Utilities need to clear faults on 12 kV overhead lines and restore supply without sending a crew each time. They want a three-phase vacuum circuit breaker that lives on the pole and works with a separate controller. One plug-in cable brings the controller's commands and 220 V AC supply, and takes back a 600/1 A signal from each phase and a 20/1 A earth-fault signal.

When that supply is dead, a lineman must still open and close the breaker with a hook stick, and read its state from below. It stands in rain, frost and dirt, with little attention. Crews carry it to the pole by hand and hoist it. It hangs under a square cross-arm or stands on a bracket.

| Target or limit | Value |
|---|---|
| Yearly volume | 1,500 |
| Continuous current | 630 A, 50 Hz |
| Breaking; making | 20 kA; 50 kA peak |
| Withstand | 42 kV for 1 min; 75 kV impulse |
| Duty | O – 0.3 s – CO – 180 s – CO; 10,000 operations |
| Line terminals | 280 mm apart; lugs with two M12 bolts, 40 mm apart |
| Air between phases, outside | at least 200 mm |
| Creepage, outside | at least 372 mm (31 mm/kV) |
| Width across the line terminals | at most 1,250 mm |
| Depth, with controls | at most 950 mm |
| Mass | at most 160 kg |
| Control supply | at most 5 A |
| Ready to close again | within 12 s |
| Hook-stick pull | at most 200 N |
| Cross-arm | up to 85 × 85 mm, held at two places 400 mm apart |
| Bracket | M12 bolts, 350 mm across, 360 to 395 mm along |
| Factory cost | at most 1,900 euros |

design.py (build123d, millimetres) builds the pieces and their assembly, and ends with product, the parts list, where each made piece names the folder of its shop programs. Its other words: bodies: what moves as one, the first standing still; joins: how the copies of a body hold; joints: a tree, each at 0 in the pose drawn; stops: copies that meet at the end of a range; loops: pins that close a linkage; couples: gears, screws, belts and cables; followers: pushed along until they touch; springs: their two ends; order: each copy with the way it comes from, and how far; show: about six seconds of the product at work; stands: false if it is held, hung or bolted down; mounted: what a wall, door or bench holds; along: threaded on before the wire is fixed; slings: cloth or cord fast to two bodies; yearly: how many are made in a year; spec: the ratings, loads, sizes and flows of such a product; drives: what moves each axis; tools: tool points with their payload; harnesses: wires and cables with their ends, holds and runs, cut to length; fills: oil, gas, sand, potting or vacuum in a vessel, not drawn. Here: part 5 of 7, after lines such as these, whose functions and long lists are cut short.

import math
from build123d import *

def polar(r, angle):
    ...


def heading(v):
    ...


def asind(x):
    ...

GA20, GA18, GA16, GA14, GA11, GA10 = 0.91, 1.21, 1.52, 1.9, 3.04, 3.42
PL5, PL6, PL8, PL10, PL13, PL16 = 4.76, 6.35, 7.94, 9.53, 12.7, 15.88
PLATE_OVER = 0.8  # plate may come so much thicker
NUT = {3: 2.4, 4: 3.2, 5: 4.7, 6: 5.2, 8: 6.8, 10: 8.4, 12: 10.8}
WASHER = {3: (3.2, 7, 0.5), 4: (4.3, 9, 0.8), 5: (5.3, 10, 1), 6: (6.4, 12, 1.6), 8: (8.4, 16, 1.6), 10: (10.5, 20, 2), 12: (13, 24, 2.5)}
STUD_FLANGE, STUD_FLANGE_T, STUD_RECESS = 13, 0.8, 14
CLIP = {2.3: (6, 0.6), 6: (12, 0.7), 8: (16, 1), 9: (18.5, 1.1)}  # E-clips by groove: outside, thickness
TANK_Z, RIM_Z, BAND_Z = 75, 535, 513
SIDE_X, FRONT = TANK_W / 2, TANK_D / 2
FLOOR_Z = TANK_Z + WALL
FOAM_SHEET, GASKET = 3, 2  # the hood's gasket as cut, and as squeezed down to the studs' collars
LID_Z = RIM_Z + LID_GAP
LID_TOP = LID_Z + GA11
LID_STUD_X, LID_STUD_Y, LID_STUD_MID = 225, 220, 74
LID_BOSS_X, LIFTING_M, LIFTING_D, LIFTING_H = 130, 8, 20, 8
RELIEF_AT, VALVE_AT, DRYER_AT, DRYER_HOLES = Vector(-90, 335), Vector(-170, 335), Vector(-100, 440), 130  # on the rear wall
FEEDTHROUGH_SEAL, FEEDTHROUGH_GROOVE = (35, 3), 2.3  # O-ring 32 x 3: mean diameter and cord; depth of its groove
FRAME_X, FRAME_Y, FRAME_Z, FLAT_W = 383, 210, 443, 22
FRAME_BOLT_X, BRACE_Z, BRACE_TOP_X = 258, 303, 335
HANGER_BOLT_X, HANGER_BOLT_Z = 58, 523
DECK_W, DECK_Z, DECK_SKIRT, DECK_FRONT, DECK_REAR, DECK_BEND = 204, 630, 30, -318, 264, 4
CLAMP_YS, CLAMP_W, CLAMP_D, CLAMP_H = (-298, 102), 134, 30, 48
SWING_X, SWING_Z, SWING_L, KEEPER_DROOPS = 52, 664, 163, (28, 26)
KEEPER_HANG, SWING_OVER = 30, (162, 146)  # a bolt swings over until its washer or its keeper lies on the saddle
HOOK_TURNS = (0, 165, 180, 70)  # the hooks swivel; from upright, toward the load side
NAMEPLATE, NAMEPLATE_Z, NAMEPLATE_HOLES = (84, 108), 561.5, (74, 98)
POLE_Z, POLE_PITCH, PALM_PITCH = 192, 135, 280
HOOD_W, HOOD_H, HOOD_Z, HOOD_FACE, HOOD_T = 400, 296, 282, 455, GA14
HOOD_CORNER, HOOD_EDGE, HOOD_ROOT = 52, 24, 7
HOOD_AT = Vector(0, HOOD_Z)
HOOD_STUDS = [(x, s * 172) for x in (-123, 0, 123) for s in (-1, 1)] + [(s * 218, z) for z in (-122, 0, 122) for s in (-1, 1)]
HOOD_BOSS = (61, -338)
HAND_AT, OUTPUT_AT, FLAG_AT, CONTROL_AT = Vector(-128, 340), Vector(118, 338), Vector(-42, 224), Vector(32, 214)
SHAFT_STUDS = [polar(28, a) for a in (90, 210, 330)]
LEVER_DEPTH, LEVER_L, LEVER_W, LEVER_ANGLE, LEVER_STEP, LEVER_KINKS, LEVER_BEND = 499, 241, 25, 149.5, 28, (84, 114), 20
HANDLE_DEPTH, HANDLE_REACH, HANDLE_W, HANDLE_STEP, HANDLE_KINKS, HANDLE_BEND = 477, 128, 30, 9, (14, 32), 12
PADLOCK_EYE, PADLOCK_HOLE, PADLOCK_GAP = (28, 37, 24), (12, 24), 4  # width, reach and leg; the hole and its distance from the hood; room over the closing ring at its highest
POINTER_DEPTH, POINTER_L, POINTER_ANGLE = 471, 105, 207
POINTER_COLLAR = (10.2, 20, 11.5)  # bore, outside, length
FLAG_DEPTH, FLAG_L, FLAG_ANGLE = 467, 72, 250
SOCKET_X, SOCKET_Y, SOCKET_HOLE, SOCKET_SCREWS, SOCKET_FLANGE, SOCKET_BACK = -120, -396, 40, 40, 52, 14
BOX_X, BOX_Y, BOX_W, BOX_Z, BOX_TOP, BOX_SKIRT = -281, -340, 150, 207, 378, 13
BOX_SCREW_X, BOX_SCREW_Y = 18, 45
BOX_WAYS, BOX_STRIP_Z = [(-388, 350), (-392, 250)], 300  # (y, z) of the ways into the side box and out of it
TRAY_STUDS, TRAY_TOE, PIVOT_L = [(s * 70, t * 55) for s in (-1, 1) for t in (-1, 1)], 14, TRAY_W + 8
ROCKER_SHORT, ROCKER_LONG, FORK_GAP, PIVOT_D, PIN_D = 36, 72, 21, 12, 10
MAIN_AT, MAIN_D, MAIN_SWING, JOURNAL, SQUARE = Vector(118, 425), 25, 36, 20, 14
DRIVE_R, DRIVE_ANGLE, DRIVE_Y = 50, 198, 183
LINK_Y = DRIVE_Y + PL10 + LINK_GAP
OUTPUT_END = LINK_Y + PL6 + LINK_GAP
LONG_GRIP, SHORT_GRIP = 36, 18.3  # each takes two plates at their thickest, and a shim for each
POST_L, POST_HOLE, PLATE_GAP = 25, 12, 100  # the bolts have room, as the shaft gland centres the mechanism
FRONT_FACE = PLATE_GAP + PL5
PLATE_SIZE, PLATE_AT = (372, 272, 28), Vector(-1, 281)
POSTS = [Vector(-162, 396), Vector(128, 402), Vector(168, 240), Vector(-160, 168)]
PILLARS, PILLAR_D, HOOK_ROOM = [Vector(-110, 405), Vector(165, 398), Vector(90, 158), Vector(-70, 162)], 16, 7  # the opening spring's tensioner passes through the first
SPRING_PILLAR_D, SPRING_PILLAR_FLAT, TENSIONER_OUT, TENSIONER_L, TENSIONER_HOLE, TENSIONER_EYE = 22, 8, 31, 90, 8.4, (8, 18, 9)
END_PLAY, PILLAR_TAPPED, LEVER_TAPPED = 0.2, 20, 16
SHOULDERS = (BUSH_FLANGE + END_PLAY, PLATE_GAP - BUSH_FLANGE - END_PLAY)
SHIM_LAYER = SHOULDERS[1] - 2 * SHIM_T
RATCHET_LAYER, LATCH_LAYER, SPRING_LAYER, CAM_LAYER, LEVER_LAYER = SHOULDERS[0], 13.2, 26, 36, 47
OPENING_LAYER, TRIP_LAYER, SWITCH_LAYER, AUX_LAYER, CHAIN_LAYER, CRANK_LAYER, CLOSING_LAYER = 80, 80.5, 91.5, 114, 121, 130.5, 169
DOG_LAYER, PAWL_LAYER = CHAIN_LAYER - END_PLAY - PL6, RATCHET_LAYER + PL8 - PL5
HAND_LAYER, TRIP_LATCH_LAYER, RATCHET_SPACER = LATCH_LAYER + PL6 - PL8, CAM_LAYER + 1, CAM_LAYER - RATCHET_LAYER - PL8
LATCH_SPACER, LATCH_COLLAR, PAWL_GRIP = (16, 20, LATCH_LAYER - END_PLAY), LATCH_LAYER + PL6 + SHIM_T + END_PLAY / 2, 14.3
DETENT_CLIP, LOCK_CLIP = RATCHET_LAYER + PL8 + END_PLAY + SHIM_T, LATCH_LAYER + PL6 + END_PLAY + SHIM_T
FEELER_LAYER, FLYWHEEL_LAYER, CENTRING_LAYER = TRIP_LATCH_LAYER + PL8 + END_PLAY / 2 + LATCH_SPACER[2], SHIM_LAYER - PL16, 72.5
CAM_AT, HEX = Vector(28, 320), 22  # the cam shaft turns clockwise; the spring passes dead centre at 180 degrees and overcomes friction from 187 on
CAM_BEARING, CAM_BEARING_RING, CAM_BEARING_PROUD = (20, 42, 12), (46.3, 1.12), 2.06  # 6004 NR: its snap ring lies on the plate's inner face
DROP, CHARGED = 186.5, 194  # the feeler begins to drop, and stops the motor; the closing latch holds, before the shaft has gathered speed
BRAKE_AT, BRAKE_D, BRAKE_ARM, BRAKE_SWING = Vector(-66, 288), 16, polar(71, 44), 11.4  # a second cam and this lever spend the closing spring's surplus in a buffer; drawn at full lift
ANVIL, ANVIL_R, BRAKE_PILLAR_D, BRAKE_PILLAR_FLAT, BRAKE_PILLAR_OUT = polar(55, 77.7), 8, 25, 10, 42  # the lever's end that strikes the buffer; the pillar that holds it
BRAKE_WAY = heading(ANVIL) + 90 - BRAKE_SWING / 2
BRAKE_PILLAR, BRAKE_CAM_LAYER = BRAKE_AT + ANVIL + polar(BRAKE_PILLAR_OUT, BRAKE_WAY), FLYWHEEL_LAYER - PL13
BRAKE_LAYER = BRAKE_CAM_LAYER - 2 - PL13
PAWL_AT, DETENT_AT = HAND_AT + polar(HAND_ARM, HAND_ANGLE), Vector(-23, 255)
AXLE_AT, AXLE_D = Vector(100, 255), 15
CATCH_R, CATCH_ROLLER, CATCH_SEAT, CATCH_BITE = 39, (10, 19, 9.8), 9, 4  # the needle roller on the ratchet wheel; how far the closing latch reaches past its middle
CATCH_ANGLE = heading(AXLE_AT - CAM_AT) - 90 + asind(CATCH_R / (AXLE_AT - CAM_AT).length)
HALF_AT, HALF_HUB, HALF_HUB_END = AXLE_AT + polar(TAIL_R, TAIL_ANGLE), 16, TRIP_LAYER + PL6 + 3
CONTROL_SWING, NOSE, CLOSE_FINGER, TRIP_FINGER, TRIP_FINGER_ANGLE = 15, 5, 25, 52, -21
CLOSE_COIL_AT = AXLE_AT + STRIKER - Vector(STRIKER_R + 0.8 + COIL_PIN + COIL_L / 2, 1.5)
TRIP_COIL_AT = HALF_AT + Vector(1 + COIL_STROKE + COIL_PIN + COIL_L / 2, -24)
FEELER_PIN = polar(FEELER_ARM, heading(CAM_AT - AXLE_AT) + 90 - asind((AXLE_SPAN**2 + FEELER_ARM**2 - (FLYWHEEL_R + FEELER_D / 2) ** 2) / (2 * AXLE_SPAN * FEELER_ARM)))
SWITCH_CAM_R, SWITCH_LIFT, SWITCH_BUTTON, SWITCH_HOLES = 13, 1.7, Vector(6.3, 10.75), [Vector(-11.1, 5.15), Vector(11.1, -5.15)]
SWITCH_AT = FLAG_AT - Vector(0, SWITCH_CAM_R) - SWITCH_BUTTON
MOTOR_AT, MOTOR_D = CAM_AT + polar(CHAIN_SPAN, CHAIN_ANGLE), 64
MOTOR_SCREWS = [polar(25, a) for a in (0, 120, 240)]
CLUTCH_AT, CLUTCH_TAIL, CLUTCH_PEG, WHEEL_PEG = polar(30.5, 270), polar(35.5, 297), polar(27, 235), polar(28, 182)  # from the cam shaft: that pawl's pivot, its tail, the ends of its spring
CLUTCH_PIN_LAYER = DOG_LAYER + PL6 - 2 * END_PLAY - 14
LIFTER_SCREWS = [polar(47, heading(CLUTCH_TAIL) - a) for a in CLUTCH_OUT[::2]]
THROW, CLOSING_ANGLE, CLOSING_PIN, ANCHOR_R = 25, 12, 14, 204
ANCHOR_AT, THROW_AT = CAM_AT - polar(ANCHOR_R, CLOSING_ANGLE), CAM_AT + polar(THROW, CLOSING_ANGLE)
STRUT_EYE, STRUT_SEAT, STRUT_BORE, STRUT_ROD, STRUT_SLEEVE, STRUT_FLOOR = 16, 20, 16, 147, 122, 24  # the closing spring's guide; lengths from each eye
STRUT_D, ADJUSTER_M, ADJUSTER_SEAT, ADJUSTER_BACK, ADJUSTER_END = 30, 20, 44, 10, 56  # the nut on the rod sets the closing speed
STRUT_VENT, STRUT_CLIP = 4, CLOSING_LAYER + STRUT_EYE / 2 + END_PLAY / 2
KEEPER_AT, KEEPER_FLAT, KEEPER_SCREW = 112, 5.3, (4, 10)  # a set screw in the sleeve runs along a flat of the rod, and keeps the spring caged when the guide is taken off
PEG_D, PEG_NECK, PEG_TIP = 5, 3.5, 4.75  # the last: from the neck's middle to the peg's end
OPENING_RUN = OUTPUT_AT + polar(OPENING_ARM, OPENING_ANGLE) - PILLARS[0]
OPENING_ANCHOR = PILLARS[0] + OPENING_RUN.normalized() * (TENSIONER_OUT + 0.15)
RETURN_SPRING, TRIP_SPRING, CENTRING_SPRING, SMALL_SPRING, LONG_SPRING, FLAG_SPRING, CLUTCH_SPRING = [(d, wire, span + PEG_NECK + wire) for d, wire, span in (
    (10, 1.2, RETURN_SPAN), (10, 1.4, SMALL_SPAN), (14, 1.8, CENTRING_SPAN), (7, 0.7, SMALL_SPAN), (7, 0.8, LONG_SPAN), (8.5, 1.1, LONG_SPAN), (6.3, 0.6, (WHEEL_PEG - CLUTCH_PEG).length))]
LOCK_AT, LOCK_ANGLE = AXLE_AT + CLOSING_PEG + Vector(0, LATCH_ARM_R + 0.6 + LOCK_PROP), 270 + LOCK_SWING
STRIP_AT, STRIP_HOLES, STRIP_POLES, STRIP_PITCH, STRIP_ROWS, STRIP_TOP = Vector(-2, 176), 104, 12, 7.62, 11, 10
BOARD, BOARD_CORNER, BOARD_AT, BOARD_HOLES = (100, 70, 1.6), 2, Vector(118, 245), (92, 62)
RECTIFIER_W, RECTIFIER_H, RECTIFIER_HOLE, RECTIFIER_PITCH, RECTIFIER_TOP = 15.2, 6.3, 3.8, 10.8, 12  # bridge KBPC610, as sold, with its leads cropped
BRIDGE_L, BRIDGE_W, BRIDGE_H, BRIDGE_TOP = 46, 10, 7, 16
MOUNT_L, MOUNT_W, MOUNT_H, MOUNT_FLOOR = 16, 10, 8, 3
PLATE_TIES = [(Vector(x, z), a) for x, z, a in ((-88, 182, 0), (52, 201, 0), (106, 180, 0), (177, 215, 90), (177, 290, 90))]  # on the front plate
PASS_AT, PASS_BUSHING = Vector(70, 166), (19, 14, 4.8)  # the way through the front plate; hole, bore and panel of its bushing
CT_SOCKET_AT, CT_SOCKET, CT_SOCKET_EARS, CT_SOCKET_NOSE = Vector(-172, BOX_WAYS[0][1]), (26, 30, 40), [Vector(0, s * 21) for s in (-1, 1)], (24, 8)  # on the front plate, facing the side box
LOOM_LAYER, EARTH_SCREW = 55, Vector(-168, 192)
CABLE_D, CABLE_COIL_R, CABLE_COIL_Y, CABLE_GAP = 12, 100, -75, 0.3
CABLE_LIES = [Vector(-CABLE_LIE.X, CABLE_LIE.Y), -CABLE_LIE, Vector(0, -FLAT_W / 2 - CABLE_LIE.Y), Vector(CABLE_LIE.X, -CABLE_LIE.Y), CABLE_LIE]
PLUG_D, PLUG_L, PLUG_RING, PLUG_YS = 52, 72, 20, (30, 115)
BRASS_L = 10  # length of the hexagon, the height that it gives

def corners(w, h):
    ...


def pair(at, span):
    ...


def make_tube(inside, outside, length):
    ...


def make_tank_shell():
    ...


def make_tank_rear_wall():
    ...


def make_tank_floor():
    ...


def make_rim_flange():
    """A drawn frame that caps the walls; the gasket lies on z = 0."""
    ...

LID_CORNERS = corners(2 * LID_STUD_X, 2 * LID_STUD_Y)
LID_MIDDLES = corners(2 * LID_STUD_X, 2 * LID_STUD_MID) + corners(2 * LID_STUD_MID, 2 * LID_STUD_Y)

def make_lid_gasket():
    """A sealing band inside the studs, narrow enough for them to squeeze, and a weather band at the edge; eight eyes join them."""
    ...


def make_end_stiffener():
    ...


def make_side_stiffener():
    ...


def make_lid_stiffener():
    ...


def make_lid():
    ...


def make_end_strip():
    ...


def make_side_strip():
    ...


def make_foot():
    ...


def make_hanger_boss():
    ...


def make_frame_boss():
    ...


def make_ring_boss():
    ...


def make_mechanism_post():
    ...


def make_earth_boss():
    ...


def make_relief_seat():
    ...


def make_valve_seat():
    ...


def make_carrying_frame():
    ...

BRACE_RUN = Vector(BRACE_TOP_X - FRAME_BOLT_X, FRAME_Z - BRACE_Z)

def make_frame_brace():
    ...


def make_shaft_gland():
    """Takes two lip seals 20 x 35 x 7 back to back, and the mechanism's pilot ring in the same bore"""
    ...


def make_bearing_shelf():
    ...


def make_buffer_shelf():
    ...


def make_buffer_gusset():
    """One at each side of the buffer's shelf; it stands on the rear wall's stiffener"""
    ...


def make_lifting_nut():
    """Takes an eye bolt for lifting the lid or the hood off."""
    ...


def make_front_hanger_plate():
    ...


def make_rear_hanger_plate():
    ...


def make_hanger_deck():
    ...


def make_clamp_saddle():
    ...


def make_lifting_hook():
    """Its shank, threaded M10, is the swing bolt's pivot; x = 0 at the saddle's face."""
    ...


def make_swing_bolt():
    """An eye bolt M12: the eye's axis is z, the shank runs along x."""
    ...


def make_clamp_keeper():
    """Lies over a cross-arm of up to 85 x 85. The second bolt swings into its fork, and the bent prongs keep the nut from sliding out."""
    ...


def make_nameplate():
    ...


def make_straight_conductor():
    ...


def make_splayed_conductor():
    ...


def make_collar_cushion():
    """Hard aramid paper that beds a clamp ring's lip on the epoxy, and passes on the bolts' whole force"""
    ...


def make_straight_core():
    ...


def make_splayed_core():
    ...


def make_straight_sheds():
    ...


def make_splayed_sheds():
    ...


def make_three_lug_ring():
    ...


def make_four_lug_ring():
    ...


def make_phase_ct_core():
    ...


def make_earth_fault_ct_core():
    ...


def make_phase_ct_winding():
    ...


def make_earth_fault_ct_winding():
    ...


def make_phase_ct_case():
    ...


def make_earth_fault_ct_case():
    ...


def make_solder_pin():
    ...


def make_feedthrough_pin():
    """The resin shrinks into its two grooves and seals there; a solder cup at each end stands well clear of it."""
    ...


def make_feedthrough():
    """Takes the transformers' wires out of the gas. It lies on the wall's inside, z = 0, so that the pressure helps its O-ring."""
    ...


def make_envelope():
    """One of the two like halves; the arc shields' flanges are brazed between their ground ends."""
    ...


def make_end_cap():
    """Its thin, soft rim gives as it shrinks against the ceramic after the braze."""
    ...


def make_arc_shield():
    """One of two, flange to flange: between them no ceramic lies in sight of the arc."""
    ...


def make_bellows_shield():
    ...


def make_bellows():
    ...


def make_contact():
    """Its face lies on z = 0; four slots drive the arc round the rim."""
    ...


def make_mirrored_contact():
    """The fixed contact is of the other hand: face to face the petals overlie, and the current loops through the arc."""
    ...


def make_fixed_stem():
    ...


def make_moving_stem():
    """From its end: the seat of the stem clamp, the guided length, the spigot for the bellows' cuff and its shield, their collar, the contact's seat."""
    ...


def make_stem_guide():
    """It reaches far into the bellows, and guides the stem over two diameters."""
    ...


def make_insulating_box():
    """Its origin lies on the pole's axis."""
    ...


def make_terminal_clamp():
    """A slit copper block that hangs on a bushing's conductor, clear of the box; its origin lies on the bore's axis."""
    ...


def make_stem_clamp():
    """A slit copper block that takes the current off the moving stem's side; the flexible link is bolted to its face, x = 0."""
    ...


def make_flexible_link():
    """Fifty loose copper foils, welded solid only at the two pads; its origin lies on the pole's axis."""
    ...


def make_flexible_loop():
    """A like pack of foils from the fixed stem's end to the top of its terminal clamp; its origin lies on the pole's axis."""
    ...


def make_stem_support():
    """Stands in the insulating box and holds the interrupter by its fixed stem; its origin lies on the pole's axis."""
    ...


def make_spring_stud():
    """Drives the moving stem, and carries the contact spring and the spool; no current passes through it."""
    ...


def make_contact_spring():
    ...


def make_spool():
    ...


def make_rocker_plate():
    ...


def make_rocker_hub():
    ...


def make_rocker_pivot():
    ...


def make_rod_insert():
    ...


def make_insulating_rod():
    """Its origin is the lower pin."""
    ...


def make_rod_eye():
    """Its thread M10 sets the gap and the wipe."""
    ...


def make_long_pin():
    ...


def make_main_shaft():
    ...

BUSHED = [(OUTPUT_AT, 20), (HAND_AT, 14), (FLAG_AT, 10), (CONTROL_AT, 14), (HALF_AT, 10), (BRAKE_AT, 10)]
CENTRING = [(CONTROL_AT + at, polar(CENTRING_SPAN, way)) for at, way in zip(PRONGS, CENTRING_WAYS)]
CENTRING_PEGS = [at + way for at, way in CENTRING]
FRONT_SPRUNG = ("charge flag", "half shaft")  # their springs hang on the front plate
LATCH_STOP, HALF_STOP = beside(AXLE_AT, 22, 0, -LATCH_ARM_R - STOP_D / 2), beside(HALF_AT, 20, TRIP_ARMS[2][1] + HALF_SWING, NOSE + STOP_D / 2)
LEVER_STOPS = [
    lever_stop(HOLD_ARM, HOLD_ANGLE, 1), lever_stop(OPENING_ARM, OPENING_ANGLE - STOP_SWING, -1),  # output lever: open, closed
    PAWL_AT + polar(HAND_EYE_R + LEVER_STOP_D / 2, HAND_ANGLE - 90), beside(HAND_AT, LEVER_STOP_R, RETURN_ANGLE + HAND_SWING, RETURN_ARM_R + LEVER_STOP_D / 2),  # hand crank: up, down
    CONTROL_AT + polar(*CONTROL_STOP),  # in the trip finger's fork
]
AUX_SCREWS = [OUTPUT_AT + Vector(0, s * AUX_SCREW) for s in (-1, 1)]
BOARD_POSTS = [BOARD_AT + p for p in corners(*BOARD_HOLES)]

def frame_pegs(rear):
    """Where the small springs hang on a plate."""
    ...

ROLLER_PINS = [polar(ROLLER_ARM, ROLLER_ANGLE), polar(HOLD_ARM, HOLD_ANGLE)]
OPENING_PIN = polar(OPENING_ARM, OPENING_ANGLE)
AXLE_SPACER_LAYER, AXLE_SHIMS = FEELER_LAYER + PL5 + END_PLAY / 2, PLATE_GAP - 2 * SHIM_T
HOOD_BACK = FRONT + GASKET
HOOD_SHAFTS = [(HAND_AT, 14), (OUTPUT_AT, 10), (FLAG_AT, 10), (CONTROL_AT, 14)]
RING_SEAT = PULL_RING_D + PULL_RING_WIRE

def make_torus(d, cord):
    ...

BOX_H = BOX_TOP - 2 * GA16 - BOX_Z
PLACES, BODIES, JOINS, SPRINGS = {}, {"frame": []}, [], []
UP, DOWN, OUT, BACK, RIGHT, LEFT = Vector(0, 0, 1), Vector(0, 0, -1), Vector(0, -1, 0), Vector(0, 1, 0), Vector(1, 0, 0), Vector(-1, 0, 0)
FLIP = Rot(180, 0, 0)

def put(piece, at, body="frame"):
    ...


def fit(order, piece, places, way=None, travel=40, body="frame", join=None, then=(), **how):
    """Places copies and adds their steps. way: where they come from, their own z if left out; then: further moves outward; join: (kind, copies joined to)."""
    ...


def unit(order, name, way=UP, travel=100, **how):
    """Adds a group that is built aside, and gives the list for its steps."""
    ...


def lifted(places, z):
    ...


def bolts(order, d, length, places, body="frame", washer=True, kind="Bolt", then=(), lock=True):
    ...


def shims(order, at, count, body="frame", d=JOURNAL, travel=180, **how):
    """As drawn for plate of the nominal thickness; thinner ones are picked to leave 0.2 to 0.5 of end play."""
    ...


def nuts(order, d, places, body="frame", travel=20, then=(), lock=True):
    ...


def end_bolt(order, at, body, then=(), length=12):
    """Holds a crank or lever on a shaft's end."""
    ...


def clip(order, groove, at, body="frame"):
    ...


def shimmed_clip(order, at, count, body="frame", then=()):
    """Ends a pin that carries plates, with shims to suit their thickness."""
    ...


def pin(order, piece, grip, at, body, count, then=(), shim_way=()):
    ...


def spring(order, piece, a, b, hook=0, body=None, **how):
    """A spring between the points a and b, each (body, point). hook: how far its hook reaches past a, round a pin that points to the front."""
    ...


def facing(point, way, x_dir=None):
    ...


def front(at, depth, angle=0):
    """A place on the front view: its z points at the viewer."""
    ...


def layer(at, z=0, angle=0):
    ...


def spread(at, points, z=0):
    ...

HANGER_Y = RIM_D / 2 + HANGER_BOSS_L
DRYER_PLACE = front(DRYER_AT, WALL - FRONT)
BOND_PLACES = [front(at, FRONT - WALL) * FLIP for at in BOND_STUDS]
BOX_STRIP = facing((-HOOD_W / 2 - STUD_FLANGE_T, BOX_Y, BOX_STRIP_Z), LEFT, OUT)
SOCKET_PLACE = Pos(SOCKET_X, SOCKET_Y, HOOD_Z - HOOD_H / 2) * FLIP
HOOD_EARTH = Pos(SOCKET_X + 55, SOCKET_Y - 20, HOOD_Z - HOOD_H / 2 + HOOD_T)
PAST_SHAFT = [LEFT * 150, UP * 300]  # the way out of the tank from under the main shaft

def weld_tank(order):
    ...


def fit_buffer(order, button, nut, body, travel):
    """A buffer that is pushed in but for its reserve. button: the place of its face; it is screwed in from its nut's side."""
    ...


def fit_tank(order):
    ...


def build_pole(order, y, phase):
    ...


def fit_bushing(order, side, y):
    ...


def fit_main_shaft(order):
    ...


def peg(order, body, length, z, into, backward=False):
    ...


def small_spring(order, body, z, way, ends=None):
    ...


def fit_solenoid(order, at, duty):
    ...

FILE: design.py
def dress_plate(order, rear):
    """A mechanism plate with its bushes, stops and pegs, and the rectifier that faces the other plate's coil."""
    plate = fit(order, "Rear plate" if rear else "Front plate", layer(PLATE_AT, -PL5 if rear else PLATE_GAP))

    def inner(at, z=0):
        return (layer(at) if rear else layer(at, PLATE_GAP, 180) * FLIP) * Pos(0, 0, z)

    for at, d in BUSHED:
        bush = fit(order, f"Bush {d}", inner(at), join=("press", plate))
        if rear and at == OUTPUT_AT:
            fit(order, "Pilot ring", inner(at, -PL5) * FLIP, join=("press", bush))
    at = inner(CAM_AT, CAM_BEARING_PROUD - CAM_BEARING[2])
    rings = [put("Cam bearing inner ring", at, "cam shaft"), put("Cam bearing outer ring", at)]
    order.append({"put": rings, "from": Plane(at).z_dir, "travel": 40})
    JOINS.append([rings[1], plate, "press"])
    fit(order, "Stop pin", inner(LATCH_STOP if rear else HALF_STOP, -PL5), join=("press", plate))
    fit(order, "Spring peg 5x35", [inner(at, -PL5) for at in frame_pegs(rear)], join=("press", plate))
    at = inner(TRIP_COIL_AT if rear else CLOSE_COIL_AT)
    fit(order, "Rectifier", at, travel=15)
    bolts(order, 3, 12, lifted([at], RECTIFIER_H), kind="Screw")
    return plate


def build_chain_wheel(order):
    body, pivot = "chain wheel", layer(CAM_AT + CLUTCH_AT, CHAIN_LAYER) * FLIP
    wheel = fit(order, "Chain wheel", layer(CAM_AT, CHAIN_LAYER), body=body)
    fit(order, "Pawl pivot", pivot, body=body, join=("weld", wheel))
    pawl = fit(order, "Motor pawl", layer(CAM_AT + CLUTCH_AT, DOG_LAYER), BACK, body="motor pawl")
    clip(order, 8, pivot * Location((0, 0, PL6 + 2 * END_PLAY), -90), body)
    ends = []
    for carrier, into, at, length in ((body, wheel, WHEEL_PEG, 18), ("motor pawl", pawl, CLUTCH_PEG, 14)):
        fit(order, f"Spring peg 5x{length}", layer(CAM_AT + at, CLUTCH_PIN_LAYER + length) * FLIP, body=carrier, join=("press", into))
        ends.append((carrier, layer(CAM_AT + at, CLUTCH_PIN_LAYER + PEG_TIP).position))
    spring(order, "Motor pawl spring", *ends, (PEG_NECK + CLUTCH_SPRING[1]) / 2, way=BACK, travel=5)


def fit_closing_buffer(order):
    body = "buffer lever"
    own = unit(order, body, OUT, 200)
    shaft = fit(own, "Buffer shaft", layer(BRAKE_AT), body=body)
    lever = fit(own, "Buffer lever", layer(BRAKE_AT, BRAKE_LAYER), travel=80, body=body, join=("weld", shaft))
    at = layer(BRAKE_AT + BRAKE_ARM, BRAKE_LAYER + PL13 + LEVER_LAYER) * FLIP
    fit(own, "Cam roller", at * Pos(0, 0, CAM_LAYER + END_PLAY), OUT, body=body)  # it also spins on its pin
    fit(own, "Roller pin", at, OUT, body=body, join=("press", lever))
    clip(own, 8, at * Pos(0, 0, LEVER_LAYER + PL13 + PLATE_OVER), body)
    fit(order, "Buffer cam", layer(CAM_AT, BRAKE_CAM_LAYER), travel=120, body="cam shaft")
    line = layer(BRAKE_AT + ANVIL, BRAKE_LAYER + PL13 / 2, BRAKE_WAY + 90) * Rot(90, 0, 0)
    fit_buffer(order, line * Pos(0, 0, ANVIL_R + 0.1) * FLIP, line * Pos(0, 0, BRAKE_PILLAR_OUT + BRAKE_PILLAR_FLAT), "closing buffer rod", 60)

def build_mechanism(order):
    rear = dress_plate(order, True)
    fit(order, "Lever stop", [layer(at) for at in LEVER_STOPS[:-1]], join=("press", rear))
    fit(order, "Pawl stud", layer(DETENT_AT))
    fit(order, "Interlock stud", layer(LOCK_AT))
    nuts(order, 8, [layer(at, -PL5) * FLIP for at in (DETENT_AT, LOCK_AT)])
    fit(order, "Spring pillar", layer(PILLARS[0], 0, heading(OPENING_RUN) + 90))
    fit(order, "Pillar", [layer(at) for at in PILLARS[1:]])
    fit(order, "Buffer pillar", layer(BRAKE_PILLAR, 0, BRAKE_WAY + 90))
    fit(order, "Spring anchor", layer(ANCHOR_AT))
    bolts(order, 8, 20, [layer(at, -PL5) * FLIP for at in (*PILLARS, BRAKE_PILLAR, ANCHOR_AT)])

    body = "cam shaft"
    own = unit(order, body, OUT)
    fit(own, "Cam shaft", layer(CAM_AT), body=body)
    wheel = fit(own, "Ratchet wheel", layer(CAM_AT, RATCHET_LAYER), BACK, body=body)
    at = layer(CAM_AT + polar(CATCH_R, CATCH_ANGLE + CHARGED), RATCHET_LAYER + PL8)
    fit(own, "Catch roller", at * Pos(0, 0, END_PLAY), body=body)  # it also spins on its pin
    fit(own, "Catch pin", at * FLIP, OUT, body=body, join=("press", wheel))
    clip(own, 6, at * FLIP * Pos(0, 0, PL8 + PLATE_OVER), body)
    shims(own, layer(CAM_AT, RATCHET_LAYER) * FLIP, 1, body)

    lever = fit(order, "Interlock lever", layer(LOCK_AT, LATCH_LAYER), travel=200, body="interlock")
    peg(order, "interlock", 16, LATCH_LAYER + 1, lever)
    shimmed_clip(order, layer(LOCK_AT, LOCK_CLIP, 180), 1)

    own = unit(order, "latches", OUT, 200)
    fit(own, "Latch axle", layer(AXLE_AT))
    shims(own, layer(AXLE_AT, LATCH_COLLAR) * FLIP, 1, d=AXLE_D, travel=40)
    latch = fit(own, "Closing latch", layer(AXLE_AT, LATCH_LAYER), BACK, body="closing latch")
    peg(own, "closing latch", 16, LATCH_LAYER + 1, latch)
    latch = fit(own, "Trip latch", layer(AXLE_AT, TRIP_LATCH_LAYER), travel=80, body="trip latch")
    peg(own, "trip latch", 25, SPRING_LAYER + 20.5, latch, True)
    for z, way in ((0, BACK), (FEELER_LAYER - LATCH_SPACER[2], OUT)):
        fit(own, "Latch spacer", layer(AXLE_AT, z), way, 80)
    shaft = unit(own, "half shaft", DOWN, 30)
    half = fit(shaft, "Half shaft", layer(HALF_AT), body="half shaft")
    peg(shaft, "half shaft", 16, TRIP_LAYER + PL6 - 1, half, True)
    fit_solenoid(order, layer(CLOSE_COIL_AT), "closing")

    body = "control handle"
    own = unit(order, "control shaft", path=[OUT * 15, Vector(-14, 0, -4), OUT * 200])
    shaft = fit(own, "Control shaft", layer(CONTROL_AT), body=body)
    fit(own, "Closing finger", layer(CONTROL_AT, HAND_LAYER), BACK, body=body, join=("weld", shaft))
    finger = fit(own, "Trip finger", layer(CONTROL_AT, TRIP_LAYER), travel=160, body=body, join=("weld", shaft))
    fit(own, "Spring peg 5x18", [layer(at, CENTRING_LAYER - PEG_TIP + 18) * FLIP for at, _ in CENTRING], body=body, join=("press", finger))
    fit(order, "Lever stop", layer(LEVER_STOPS[-1]), travel=120, join=("press", rear))

    pawl = fit(order, "Holding pawl", layer(DETENT_AT, RATCHET_LAYER), travel=200, body="holding pawl")
    peg(order, "holding pawl", 25, SPRING_LAYER - 20.5, pawl)
    shimmed_clip(order, layer(DETENT_AT, DETENT_CLIP, 90), 1)

    body = "hand lever"
    own = unit(order, "hand shaft", OUT, 200)
    shaft = fit(own, "Hand shaft", layer(HAND_AT, 0, LEVER_ANGLE), body=body)
    crank = fit(own, "Hand crank", layer(HAND_AT, HAND_LAYER), BACK, body=body, join=("weld", shaft))
    peg(own, body, 16, LATCH_LAYER + 1, crank)
    pawl = fit(own, "Drive pawl", layer(PAWL_AT, PAWL_LAYER), BACK, body="drive pawl")
    peg(own, "drive pawl", 25, SPRING_LAYER - 20.5, pawl)
    pin(own, "Pawl pin", PAWL_GRIP, layer(PAWL_AT, LATCH_LAYER + PL6) * FLIP, body, 1)
    for sprung in ("hand lever", "drive pawl", "holding pawl", "closing latch", "trip latch", "interlock"):
        small_spring(order, sprung, SPRING_LAYER, OUT)

    fit(order, "Ratchet spacer", layer(CAM_AT, RATCHET_LAYER + PL8), travel=220, body="cam shaft")
    fit(order, "Closing cam", layer(CAM_AT, CAM_LAYER), travel=220, body="cam shaft")
    fit(order, "Cam spacer", layer(CAM_AT, CAM_LAYER + PL10), travel=120, body="cam shaft")

    body = "output shaft"
    own = unit(order, body, OUT, 320)
    fit(own, "Output shaft", layer(OUTPUT_AT), body=body)
    for piece, z in (("Interlock spacer", SHOULDERS[0]), ("Interlock cam", LATCH_LAYER), ("Output spacer", LATCH_LAYER + PL6)):
        fit(own, piece, layer(OUTPUT_AT, z), travel=220, body=body)
    lever = fit(own, "Output lever", layer(OUTPUT_AT, LEVER_LAYER), travel=180, body=body)
    for piece, at in zip(("Cam roller", "Roller"), spread(layer(OUTPUT_AT), ROLLER_PINS, CAM_LAYER + END_PLAY)):
        fit(own, piece, at, BACK, body=body)  # they also spin on their pins
    fit(own, "Roller pin", spread(layer(OUTPUT_AT), ROLLER_PINS), BACK, body=body, join=("press", lever))
    fit(own, "Opening spring pin", layer(OUTPUT_AT + OPENING_PIN), body=body, join=("press", lever))
    for p, z in zip((*ROLLER_PINS, OPENING_PIN), (PL13 + PLATE_OVER, PL13 + PLATE_OVER, -PLATE_OVER - CLIP[8][1])):
        clip(own, 8, layer(OUTPUT_AT + p, LEVER_LAYER + z, heading(-p)), body)
    fit(own, "Lever spacer", layer(OUTPUT_AT, LEVER_LAYER + PL13), travel=180, body=body)
    shims(own, layer(OUTPUT_AT, SHIM_LAYER), 2, body)
    tensioner = layer(PILLARS[0], OPENING_LAYER, heading(OPENING_RUN) - 90) * Rot(90, 0, 0)
    own = unit(order, "tensioner", -Plane(tensioner).z_dir, TENSIONER_L)
    fit(own, "Tensioner", tensioner * Pos(0, 0, -TENSIONER_OUT))
    fit(own, "Thin nut M8", tensioner * Pos(0, 0, -SPRING_PILLAR_FLAT) * FLIP, Plane(tensioner).z_dir, TENSIONER_L)  # locks the setting
    spring(order, "Opening spring", ("frame", layer(OPENING_ANCHOR, OPENING_LAYER).position), (body, layer(OUTPUT_AT + OPENING_PIN, OPENING_LAYER).position), way=OUT)  # hooked on slack

    body = "charge flag"
    own = unit(order, body, OUT, 260)
    shaft = fit(own, "Flag shaft", layer(FLAG_AT, 0, FLAG_ANGLE), body=body)
    crank = fit(own, "Flag crank", layer(FLAG_AT, FEELER_LAYER), BACK, 80, body, ("weld", shaft))
    fit(own, "Switch cam", layer(FLAG_AT, SWITCH_LAYER), travel=140, body=body, join=("weld", shaft))
    peg(own, body, 25, PLATE_GAP - SPRING_LAYER - 20.5, crank)
    body = "feeler"
    own = unit(order, body, OUT)
    feeler = fit(own, "Feeler arm", layer(AXLE_AT, FEELER_LAYER), body=body)
    fit(own, "Feeler pin", layer(AXLE_AT + FEELER_PIN, FEELER_LAYER), body=body, join=("press", feeler))
    fit(order, "Axle spacer", layer(AXLE_AT, AXLE_SPACER_LAYER), travel=60)
    shims(order, layer(AXLE_AT, AXLE_SHIMS), 2, d=AXLE_D, travel=20)
    fit_closing_buffer(order)
    fit(order, "Flywheel", layer(CAM_AT, FLYWHEEL_LAYER), travel=120, body="cam shaft")
    shims(order, layer(CAM_AT, SHIM_LAYER), 3, "cam shaft")

    own = unit(order, "front plate", OUT, 280)
    plate = dress_plate(own, False)
    fit(own, "Spring peg 5x40", [layer(at, CENTRING_LAYER - PEG_TIP + 40) * FLIP for at in CENTRING_PEGS], join=("press", plate))
    fit_solenoid(own, layer(TRIP_COIL_AT, PLATE_GAP, 180) * FLIP, "trip")
    at = layer(MOTOR_AT, PLATE_GAP)
    own.append({"put": [put("Motor case", at), put("Motor shaft", at, "motor shaft")], "from": BACK, "travel": 40})
    bolts(own, 5, 12, spread(at, MOTOR_SCREWS, PL5))
    at = layer(SWITCH_AT, PLATE_GAP - 10.3)
    own.append({"put": [put("Limit switch body", at), put("Limit switch plunger", at, "limit plunger")], "from": BACK, "travel": 40})
    bolts(own, 3, 20, spread(at, SWITCH_HOLES, 10.3 + PL5), kind="Screw", lock=False)
    nuts(own, 3, [p * FLIP for p in spread(at, SWITCH_HOLES)])
    bolts(order, 8, 20, [layer(at, FRONT_FACE) for at in (*PILLARS, BRAKE_PILLAR)])
    nuts(order, 8, lifted([tensioner], SPRING_PILLAR_FLAT), travel=55, lock=False)  # draws the opening spring up, and sets the opening speed
    for sprung in FRONT_SPRUNG:
        small_spring(order, sprung, PLATE_GAP - SPRING_LAYER, BACK)
    for ends in CENTRING:
        small_spring(order, "control handle", CENTRING_LAYER, BACK, ends)

    body = "cam shaft"
    fit(order, "Pawl lifter", layer(CAM_AT, FRONT_FACE))
    bolts(order, 4, 12, spread(layer(CAM_AT), LIFTER_SCREWS, FRONT_FACE + PL5), washer=False, kind="Screw")
    fit(order, "Drive dog", layer(CAM_AT, DOG_LAYER), body=body)
    build_chain_wheel(unit(order, "chain wheel", OUT))
    fit(order, "Chain pinion", layer(MOTOR_AT, CHAIN_LAYER), body="motor shaft")
    bolts(order, 5, 12, [layer(MOTOR_AT, CHAIN_LAYER + PL5)], "motor shaft")
    fit(order, "Chain", layer(CAM_AT, CHAIN_LAYER + PL5 / 2), in_place="opened")
    fit(order, "Crank spacer", layer(CAM_AT), body=body)
    own = unit(order, "spring crank", OUT)
    crank = fit(own, "Spring crank", layer(CAM_AT, CRANK_LAYER, CLOSING_ANGLE), body=body)
    fit(own, "Closing spring pin", layer(THROW_AT), body=body, join=("press", crank))
    clip(own, 9, layer(THROW_AT, CRANK_LAYER - PLATE_OVER - CLIP[9][1], CLOSING_ANGLE + 180), body)
    end_bolt(order, layer(CAM_AT, CRANK_LAYER + PL13), body)
    own = unit(order, "closing spring", OUT)
    sleeve, rod = [layer(at, CLOSING_LAYER, CLOSING_ANGLE + a) * Rot(90, 0, 0) for at, a in ((ANCHOR_AT, 90), (THROW_AT, -90))]
    fit(own, "Spring sleeve", sleeve, body="spring sleeve")
    adjuster = rod * Pos(0, 0, ADJUSTER_SEAT)
    seats = [at.position for at in (adjuster, sleeve * Pos(0, 0, STRUT_SEAT))]
    spring(own, "Closing spring", *zip(("spring rod", "spring sleeve"), seats), body="frame", way=Plane(sleeve).z_dir, travel=STRUT_ROD)  # it swings with its guide
    inner = unit(own, "spring rod", Plane(sleeve).z_dir, STRUT_ROD)  # pushed home in a bench press
    for piece, at in (("Spring rod", rod), ("Thin nut M20", adjuster * Pos(0, 0, -ADJUSTER_BACK) * FLIP), ("Spring adjuster", adjuster)):
        fit(inner, piece, at, Plane(rod).z_dir, STRUT_ROD, "spring rod")
    fit(own, "Set screw M4x10", sleeve * Pos(0, KEEPER_FLAT + 0.3, KEEPER_AT) * Rot(-90, 0, 0), travel=20, body="spring sleeve")  # it passes between the coils; set with thread locker
    for at, carrier in ((ANCHOR_AT, "frame"), (THROW_AT, body)):
        clip(order, 9, layer(at, STRUT_CLIP, CLOSING_ANGLE - 90), carrier)

    order.append({"put": [put("Auxiliary switch case", layer(OUTPUT_AT, FRONT_FACE)), put("Auxiliary switch rotor", layer(OUTPUT_AT, AUX_LAYER), "output shaft")], "from": OUT, "travel": 120})
    bolts(order, 4, 8, [layer(at, FRONT_FACE + 3) for at in AUX_SCREWS], washer=False, kind="Screw")
    fit(order, "Terminal strip", layer(STRIP_AT, FRONT_FACE))
    bolts(order, 4, 12, [layer(at, FRONT_FACE + 6) for at in pair(STRIP_AT, STRIP_HOLES)], washer=False, kind="Screw")
    fit(order, "CT socket", layer(CT_SOCKET_AT, FRONT_FACE))
    bolts(order, 4, 8, spread(layer(CT_SOCKET_AT), CT_SOCKET_EARS, FRONT_FACE + 3), washer=False, kind="Screw")
    fit(order, "Snap bushing 19", layer(PASS_AT, FRONT_FACE), join=("snap", "Front plate-1"))
    mounts = [layer(at, FRONT_FACE, angle) for at, angle in PLATE_TIES]
    fit(order, "Tie mount", mounts)
    bolts(order, 4, 8, lifted(mounts, MOUNT_FLOOR), washer=False, kind="Screw", lock=False)
    bolts(order, 4, 8, [layer(EARTH_SCREW, FRONT_FACE)], kind="Screw")
    fit(order, "Standoff", [layer(at, FRONT_FACE) for at in BOARD_POSTS])
    fit(order, "Control board", layer(BOARD_AT, FRONT_FACE + BRASS_L))
    bolts(order, 3, 6, [layer(at, FRONT_FACE + BRASS_L + BOARD[2]) for at in BOARD_POSTS], washer=False, kind="Screw")


def couple_mechanism(order):
    for at, way in zip(POSTS, (UP, UP, RIGHT, LEFT)):
        bolts(order, 10, 20, [layer(at)], then=[way * 100])
    at = front(OUTPUT_AT, OUTPUT_END + PL10, DRIVE_ANGLE) * FLIP
    fit(order, "Drive crank", at, travel=15, body="output shaft", then=PAST_SHAFT)
    end_bolt(order, at * Pos(0, 0, PL10), "output shaft", PAST_SHAFT)
    low, high = [p + polar(DRIVE_R, DRIVE_ANGLE) for p in (OUTPUT_AT, MAIN_AT)]
    fit(order, "Drive link", front(low, LINK_Y, 90), LEFT, body="drive link")
    for at, plate, body in ((front(low, LINK_Y), PL6, "drive link"), (front(high, DRIVE_Y), PL10, "main shaft")):
        shims(order, at * Pos(0, 0, plate), 1, body, PIN_D, path=PAST_SHAFT)
        pin(order, "Short pin", SHORT_GRIP, at, body, 1, PAST_SHAFT, [LEFT * 21, BACK * 22])
    nuts(order, 6, lifted(BOND_PLACES, GASKET))


def close_tank(order):
    fit(order, "Dryer", DRYER_PLACE * Pos(0, 0, GASKET))
    nuts(order, 6, spread(DRYER_PLACE, pair(Vector(), DRYER_HOLES), GASKET + 2))
    fit(order, "Lid gasket", Pos(0, 0, RIM_Z))
    own = unit(order, "lid")
    lid = fit(own, "Lid", Pos(0, 0, LID_Z))
    fit(own, "Lifting nut", [Pos(s * LID_BOSS_X, 0, LID_TOP) for s in (-1, 1)], join=("weld", lid))
    fit(own, "Lid stiffener", [facing((0, s * LID_STUD_MID, LID_Z), OUT * s, LEFT * s) for s in (-1, 1)], DOWN, join=("weld", lid))
    fit(order, "End strip", [Rot(0, 0, a) * Pos(0, -LID_STUD_Y, LID_TOP) for a in (0, 180)])
    fit(order, "Side strip", [Rot(0, 0, a) * Pos(0, -LID_STUD_X, LID_TOP) for a in (90, 270)])
    nuts(order, 8, spread(Pos(), LID_CORNERS, LID_TOP + 2 * PL5) + spread(Pos(), LID_MIDDLES, LID_TOP + PL5), travel=25)


def fit_hood(order):
    fit(order, "Hood gasket", front(HOOD_AT, FRONT), travel=300)
    own = unit(order, "hood", OUT, 300)
    hood = fit(own, "Hood", front(HOOD_AT, HOOD_BACK))
    weld = ("weld", hood)
    fit(own, "Lifting nut", Pos(*HOOD_BOSS, HOOD_Z + HOOD_H / 2), join=weld)
    studs = [p for at, _ in HOOD_SHAFTS for p in spread(front(at, HOOD_FACE), SHAFT_STUDS)]
    fit(own, "Weld stud M5x12", studs, join=weld)
    fit(own, "Weld stud M4x12", spread(BOX_STRIP, pair(Vector(), STRIP_HOLES), -STUD_FLANGE_T), join=weld)
    fit(own, "Box bracket", Location((-HOOD_W / 2, BOX_Y, BOX_Z + GA16), 90), LEFT, join=weld)
    fit(own, "Box cap", facing((-HOOD_W / 2, BOX_Y, BOX_TOP), DOWN, LEFT), LEFT, join=weld)
    ring = CONTROL_AT + polar(HANDLE_REACH, CONTROL_SWING)  # the closing ring, with the handle pulled to open
    fit(own, "Padlock eye", Location((ring.X, -HOOD_FACE, ring.Y + RING_SEAT / 2 + PADLOCK_GAP), 180), OUT, join=weld)
    fit(own, "Nut plate", SOCKET_PLACE * Pos(0, 0, -HOOD_T) * FLIP, join=weld)
    fit(own, "Tie bridge", facing((HOOD_T - HOOD_W / 2, SOCKET_Y - 20, HOOD_Z - HOOD_H / 2 + HOOD_CORNER + BRIDGE_L / 2), RIGHT, UP), join=weld)
    fit(own, "Weld stud M6x16", HOOD_EARTH, join=weld)
    nuts(own, 6, lifted([HOOD_EARTH], GASKET))
    way_in, way_out = [facing((-HOOD_W / 2, y, z), LEFT) for y, z in BOX_WAYS]
    fit(own, "Grommet", way_in, travel=10, join=("snap", hood))
    fit(own, "Cable gland", way_out, travel=10)
    fit(own, "Gland nut", way_out * Pos(0, 0, -HOOD_T) * FLIP, travel=10)
    fit(own, "Terminal strip", BOX_STRIP)
    nuts(own, 4, spread(BOX_STRIP, pair(Vector(), STRIP_HOLES), 6))
    seats = spread(front(HOOD_AT, HOOD_BACK), HOOD_STUDS, HOOD_T)
    nuts(order, 6, [at for at in seats if at.position.X < -HOOD_W / 2], then=[LEFT * 100])  # behind the side box
    nuts(order, 6, [at for at in seats if at.position.X > -HOOD_W / 2])
    fit(order, "Socket", SOCKET_PLACE)  # soldered to the wires that hang through its hole
    bolts(order, 4, 12, spread(SOCKET_PLACE, corners(SOCKET_SCREWS, SOCKET_SCREWS), 3), washer=False, kind="Screw")
    fit(order, "Socket cap", SOCKET_PLACE)
    fit(order, "CT plug", facing((CT_SOCKET_AT.X - CT_SOCKET[0] / 2, *BOX_WAYS[0]), LEFT), travel=25)
    fit(order, "Side box", facing((BOX_X, BOX_Y, BOX_Z + BOX_H), RIGHT, DOWN), path=[DOWN * 15, LEFT * 100])
    bolts(order, 5, 12, [Pos(-HOOD_W / 2 - BOX_SCREW_X, BOX_Y + s * BOX_SCREW_Y, BOX_Z) * FLIP for s in (-1, 1)])
    for at, d in HOOD_SHAFTS:
        fit(order, f"Shaft wiper {d}", front(at, HOOD_FACE), travel=60)
        fit(order, f"Shaft flange {d}", front(at, HOOD_FACE + STUD_FLANGE_T), travel=60)
    nuts(order, 5, lifted(studs, STUD_FLANGE_T + GA11))

    fit(order, "Pointer collar", front(OUTPUT_AT, POINTER_DEPTH - POINTER_COLLAR[2]), body="output shaft")
    fit(order, "Position pointer", front(OUTPUT_AT, POINTER_DEPTH, POINTER_ANGLE), body="output shaft")
    bolts(order, 5, 12, [front(OUTPUT_AT, POINTER_DEPTH + GA16)], "output shaft")
    fit(order, "Charge pointer", front(FLAG_AT, FLAG_DEPTH, FLAG_ANGLE), body="charge flag")
    nuts(order, 6, [front(FLAG_AT, FLAG_DEPTH + GA16)], "charge flag")
    body, at = "control handle", front(CONTROL_AT, HANDLE_DEPTH)
    own = unit(order, body, OUT)
    handle = fit(own, "Control handle", at, body=body)
    fit(own, "Pull ring", spread(at, pair(Vector(), 2 * HANDLE_REACH), HANDLE_STEP + GA11 / 2), body=body, join=("weld", handle))
    fit(own, "Handle hub", at * FLIP, body=body, join=("weld", handle))
    end_bolt(order, at * Pos(0, 0, GA11), body, length=16)
    body, at = "hand lever", front(HAND_AT, LEVER_DEPTH, LEVER_ANGLE)
    own = unit(order, body, OUT)
    lever = fit(own, "Charging lever", at, body=body)
    fit(own, "Pull ring", at * Pos(LEVER_L, 0, LEVER_STEP + PL5 / 2), body=body, join=("weld", lever))
    fit(own, "Lever hub", at * FLIP, body=body, join=("weld", lever))
    end_bolt(order, at * Pos(0, 0, PL5), body, length=16)


def fit_frames(order):
    for s in (-1, 1):
        own = unit(order, "source side frame" if s < 0 else "load side frame", RIGHT * s)
        frame = fit(own, "Carrying frame", Location((0, 0, FRAME_Z), 90 - 90 * s))
        lean = heading(Vector(s * BRACE_RUN.X, BRACE_RUN.Y))
        for t in (-1, 1):
            fit(own, "Frame brace", front(Vector(s * FRAME_BOLT_X, BRACE_Z), t * FRAME_Y, lean) * Rot(90 - 90 * t, 0, 0), join=("weld", frame))
        bolts(order, 10, 20, [facing((s * FRAME_BOLT_X, t * y, z), BACK * t) for t in (-1, 1) for y, z in ((FRAME_Y, FRAME_Z), (FRAME_Y + PL5, BRACE_Z))], washer=False)


def cable_coil(turns):
    """The point of the coiled cable that lies so many turns from its first tie."""
    k, part = divmod(turns, 1)
    lie = CABLE_LIES[int(k)] * (1 - part) + CABLE_LIES[math.ceil(turns)] * part
    around = polar(CABLE_COIL_R + lie.Y, 360 * part)
    return Vector(PL5 / 2 - FRAME_X + lie.X, CABLE_COIL_Y - around.Y, FRAME_Z - CABLE_COIL_R + around.X)


def tie_plugs(order):
    for way, y in zip((LEFT, RIGHT), PLUG_YS):
        at = facing(Vector(PL5 / 2 - FRAME_X, y, FRAME_Z) + way * (PLUG_D + PL5) / 2, BACK, -way)
        plug = fit(order, "Cable plug", at, way)
        fit(order, "Cable tie", at * Pos(0, 0, PLUG_L - PLUG_RING / 2), in_place="tied", join=("tie", plug, "Carrying frame-1"))


SWINGS = []  # body, the hook that is its pin, pivot, axis, swing


def fit_hanger(order):
    own = unit(order, "hanger", UP, 150)
    deck = fit(own, "Hanger deck", Pos(0, 0, DECK_Z))
    at = front(Vector(0, HANGER_BOLT_Z), HANGER_Y)
    fit(own, "Front hanger plate", at, DOWN, join=("weld", deck))
    fit(own, "Rear hanger plate", Rot(0, 0, 180) * at, DOWN, join=("weld", deck))
    fit(own, "Clamp saddle", [Pos(0, y, DECK_Z) for y in CLAMP_YS], join=("weld", deck))
    at = front(Vector(0, NAMEPLATE_Z), HANGER_Y + GA10)
    fit(own, "Nameplate", at)
    fit(own, "Rivet", spread(at, corners(*NAMEPLATE_HOLES), 0.61), travel=10)
    bolts(order, 12, 20, [facing((s * HANGER_BOLT_X, t * (HANGER_Y + GA10), HANGER_BOLT_Z), BACK * t) for s in (-1, 1) for t in (-1, 1)], washer=False)
    corner = DECK_BEND + GA10
    edge = Vector(DECK_W / 2 - corner - SWING_X, SWING_Z - DECK_Z + corner)  # the deck's bend, from a pivot
    hem = Vector(DECK_W / 2 - SWING_X, SWING_Z - DECK_Z + DECK_SKIRT)
    for y, end, keeper_droop in zip(CLAMP_YS, (-1, 1), KEEPER_DROOPS):
        for s in (-1, 1):
            body, swivel, keeper = f"swing bolt {len(SWINGS) + 1}", f"hook {len(SWINGS) + 1}", s == end
            droop = keeper_droop if keeper else heading(edge) - asind((corner + WASHER[12][1] / 2) / edge.length)
            pivot, way = Vector(s * SWING_X, y, SWING_Z), Vector(s * polar(1, droop).X, 0, -polar(1, droop).Y)
            SWINGS.append((body, swivel, pivot, OUT * s, round(droop + SWING_OVER[keeper])))
            seat = hem.dot(polar(1, droop)) if keeper else edge.dot(polar(1, droop)) + 1  # the keeper or a washer rests on the deck
            stack = facing(pivot + way * seat, way, OUT * end)
            own = unit(order, body, path=[RIGHT * s * 100 + UP * 35, UP * 150])
            fit(own, "Swing bolt", facing(pivot, OUT, way), body=body)
            fit(own, "Nut M12", stack * Pos(0, 0, -WASHER[12][2] - NUT[12]), travel=130, body=body)
            fit(own, "Washer M12", stack * Pos(0, 0, -WASHER[12][2]), travel=130, body=body)
            if keeper:
                fit(own, "Clamp keeper", stack * Rot(0, 0, KEEPER_HANG), travel=130, body=body)
            nuts(own, 12, lifted([stack], PL6 * keeper), body, 130)
            hook = facing(pivot + BACK * end * CLAMP_D / 2, (RIGHT * end).rotate(Axis.Y, HOOK_TURNS[len(SWINGS) - 1]), BACK * end)
            fit(order, "Lifting hook", hook, BACK * end, 60, swivel)
            tail = facing(pivot - BACK * end * CLAMP_D / 2, OUT * end)
            nuts(order, 10, [tail], swivel, 25, lock=False)
            fit(order, "Nut M10", tail * Pos(0, 0, WASHER[10][2] + NUT[10]) * Rot(0, 0, 30), travel=25, body=swivel)  # locks the first, as the hook swivels


ORDER, PHASES = [], {"A": -POLE_PITCH, "C": POLE_PITCH, "B": 0}  # the outer poles go in first
weld_tank(ORDER)
fit_tank(ORDER)
for phase, pole in PHASES.items():
    build_pole(unit(ORDER, f"pole {phase}", path=[UP * 28, OUT * pole, UP * 480] if pole else [UP * 500]), pole, phase)
for pole in PHASES.values():
    nuts(ORDER, 8, spread(Pos(0, pole, FLOOR_Z), TRAY_STUDS, TRAY_TOE), then=[RIGHT * 20, UP * 160, LEFT * 70, UP * 300])
for k, pole in enumerate(PHASES.values()):
    JOINS.append([fit_bushing(ORDER, -1, pole), f"Terminal clamp-{2 * k + 1}", "clamp"])
    JOINS.append([fit_bushing(ORDER, 1, pole), f"Terminal clamp-{2 * k + 2}", "clamp"])
fit_main_shaft(ORDER)
build_mechanism(unit(ORDER, "mechanism", OUT))
couple_mechanism(ORDER)
close_tank(ORDER)
fit_hood(ORDER)
fit_frames(ORDER)
fit_hanger(ORDER)
tie_plugs(ORDER)


def placed(piece, shape):
    return [at * shape for at in PLACES[piece]]


if __name__ == "__main__":
    assembly = Compound(children=[
        *placed("Tank floor", make_tank_floor()),  # Tank floor
        *placed("Tank shell", make_tank_shell()),  # Tank shell
        *placed("Tank rear wall", make_tank_rear_wall()),  # Tank rear wall
        *placed("Rim flange", make_rim_flange()),  # Rim flange
        *placed("Foot", make_foot()),  # Foot

        *placed("Hanger boss", make_hanger_boss()),  # Hanger boss
        *placed("Frame boss", make_frame_boss()),  # Frame boss
        *placed("Ring boss", make_ring_boss()),  # Ring boss
        *placed("Mechanism post", make_mechanism_post()),  # Mechanism post
        *placed("Earth boss", make_earth_boss()),  # Earth boss
        *placed("Relief seat", make_relief_seat()),  # Relief seat
        *placed("Valve seat", make_valve_seat()),  # Valve seat
        *placed("Shaft gland", make_shaft_gland()),  # Shaft gland
        *placed("Bearing shelf", make_bearing_shelf()),  # Bearing shelf
        *placed("Buffer shelf", make_buffer_shelf()),  # Buffer shelf
        *placed("Buffer gusset", make_buffer_gusset()),  # Buffer gusset
        *placed("End stiffener", make_end_stiffener()),  # End stiffener
        *placed("Side stiffener", make_side_stiffener()),  # Side stiffener
        *placed("Lid stiffener", make_lid_stiffener()),  # Lid stiffener
        *placed("Lid gasket", make_lid_gasket()),  # Lid gasket
        *placed("Lid", make_lid()),  # Lid
        *placed("Lifting nut", make_lifting_nut()),  # Lifting nut
        *placed("End strip", make_end_strip()),  # End strip
        *placed("Side strip", make_side_strip()),  # Side strip
        *placed("Carrying frame", make_carrying_frame()),  # Carrying frame
        *placed("Frame brace", make_frame_brace()),  # Frame brace
        *placed("Hanger deck", make_hanger_deck()),  # Hanger deck
        *placed("Front hanger plate", make_front_hanger_plate()),  # Front hanger plate
        *placed("Rear hanger plate", make_rear_hanger_plate()),  # Rear hanger plate
        *placed("Clamp saddle", make_clamp_saddle()),  # Clamp saddle
        *placed("Lifting hook", make_lifting_hook()),  # Lifting hook
        *placed("Clamp keeper", make_clamp_keeper()),  # Clamp keeper
        *placed("Nameplate", make_nameplate()),  # Nameplate
        *placed("Swing bolt", make_swing_bolt()),  # Swing bolt
        *placed("Straight conductor", make_straight_conductor()),  # Straight conductor
        *placed("Splayed conductor", make_splayed_conductor()),  # Splayed conductor
        *placed("Straight core", make_straight_core()),  # Straight core
        *placed("Splayed core", make_splayed_core()),  # Splayed core
        *placed("Straight sheds", make_straight_sheds()),  # Straight sheds
        *placed("Splayed sheds", make_splayed_sheds()),  # Splayed sheds
        *placed("Three-lug ring", make_three_lug_ring()),  # Three-lug ring
        *placed("Four-lug ring", make_four_lug_ring()),  # Four-lug ring
        *placed("O-ring", make_torus(96, 4)),  # O-ring
        *placed("Collar cushion", make_collar_cushion()),  # Collar cushion
        *placed("Phase CT core", make_phase_ct_core()),  # Phase CT core
        *placed("Phase CT winding", make_phase_ct_winding()),  # Phase CT winding
        *placed("Phase CT case", make_phase_ct_case()),  # Phase CT case
        *placed("Earth fault CT core", make_earth_fault_ct_core()),  # Earth fault CT core
        *placed("Earth fault CT winding", make_earth_fault_ct_winding()),  # Earth fault CT winding
        *placed("Earth fault CT case", make_earth_fault_ct_case()),  # Earth fault CT case
        *placed("Solder pin", make_solder_pin()),  # Solder pin
        *placed("Feedthrough", make_feedthrough()),  # Feedthrough
        *placed("Feedthrough pin", make_feedthrough_pin()),  # Feedthrough pin
        *placed("Feedthrough seal", make_torus(*FEEDTHROUGH_SEAL)),  # Feedthrough seal
        *placed("Envelope", make_envelope()),  # Envelope
        *placed("End cap", make_end_cap()),  # End cap
        *placed("Arc shield", make_arc_shield()),  # Arc shield
        *placed("Bellows shield", make_bellows_shield()),  # Bellows shield
        *placed("Bellows", make_bellows()),  # Bellows
        *placed("Getter", make_tube(36, 50, 0.6)),  # Getter
        *placed("Contact", make_contact()),  # Contact
        *placed("Mirrored contact", make_mirrored_contact()),  # Mirrored contact
        *placed("Fixed stem", make_fixed_stem()),  # Fixed stem
        *placed("Moving stem", make_moving_stem()),  # Moving stem
        *placed("Stem guide", make_stem_guide()),  # Stem guide
        *placed("Insulating box", make_insulating_box()),  # Insulating box
        *placed("Terminal clamp", make_terminal_clamp()),  # Terminal clamp
        *placed("Stem clamp", make_stem_clamp()),  # Stem clamp
        *placed("Flexible link", make_flexible_link()),  # Flexible link
        *placed("Flexible loop", make_flexible_loop()),  # Flexible loop
        *placed("Stem support", make_stem_support()),  # Stem support
        *placed("Spring stud", make_spring_stud()),  # Spring stud
        *placed("Contact spring", make_contact_spring()),  # Contact spring
        *placed("Spool", make_spool()),  # Spool
        *placed("Rocker plate", make_rocker_plate()),  # Rocker plate
        *placed("Rocker hub", make_rocker_hub()),  # Rocker hub
        *placed("Rocker pivot", make_rocker_pivot()),  # Rocker pivot
        *placed("Insulating rod", make_insulating_rod()),  # Insulating rod
        *placed("Rod insert", make_rod_insert()),  # Rod insert
        *placed("Rod eye", make_rod_eye()),  # Rod eye
        *placed("Long pin", make_long_pin()),  # Long pin
        *placed("Main shaft", make_main_shaft()),  # Main shaft
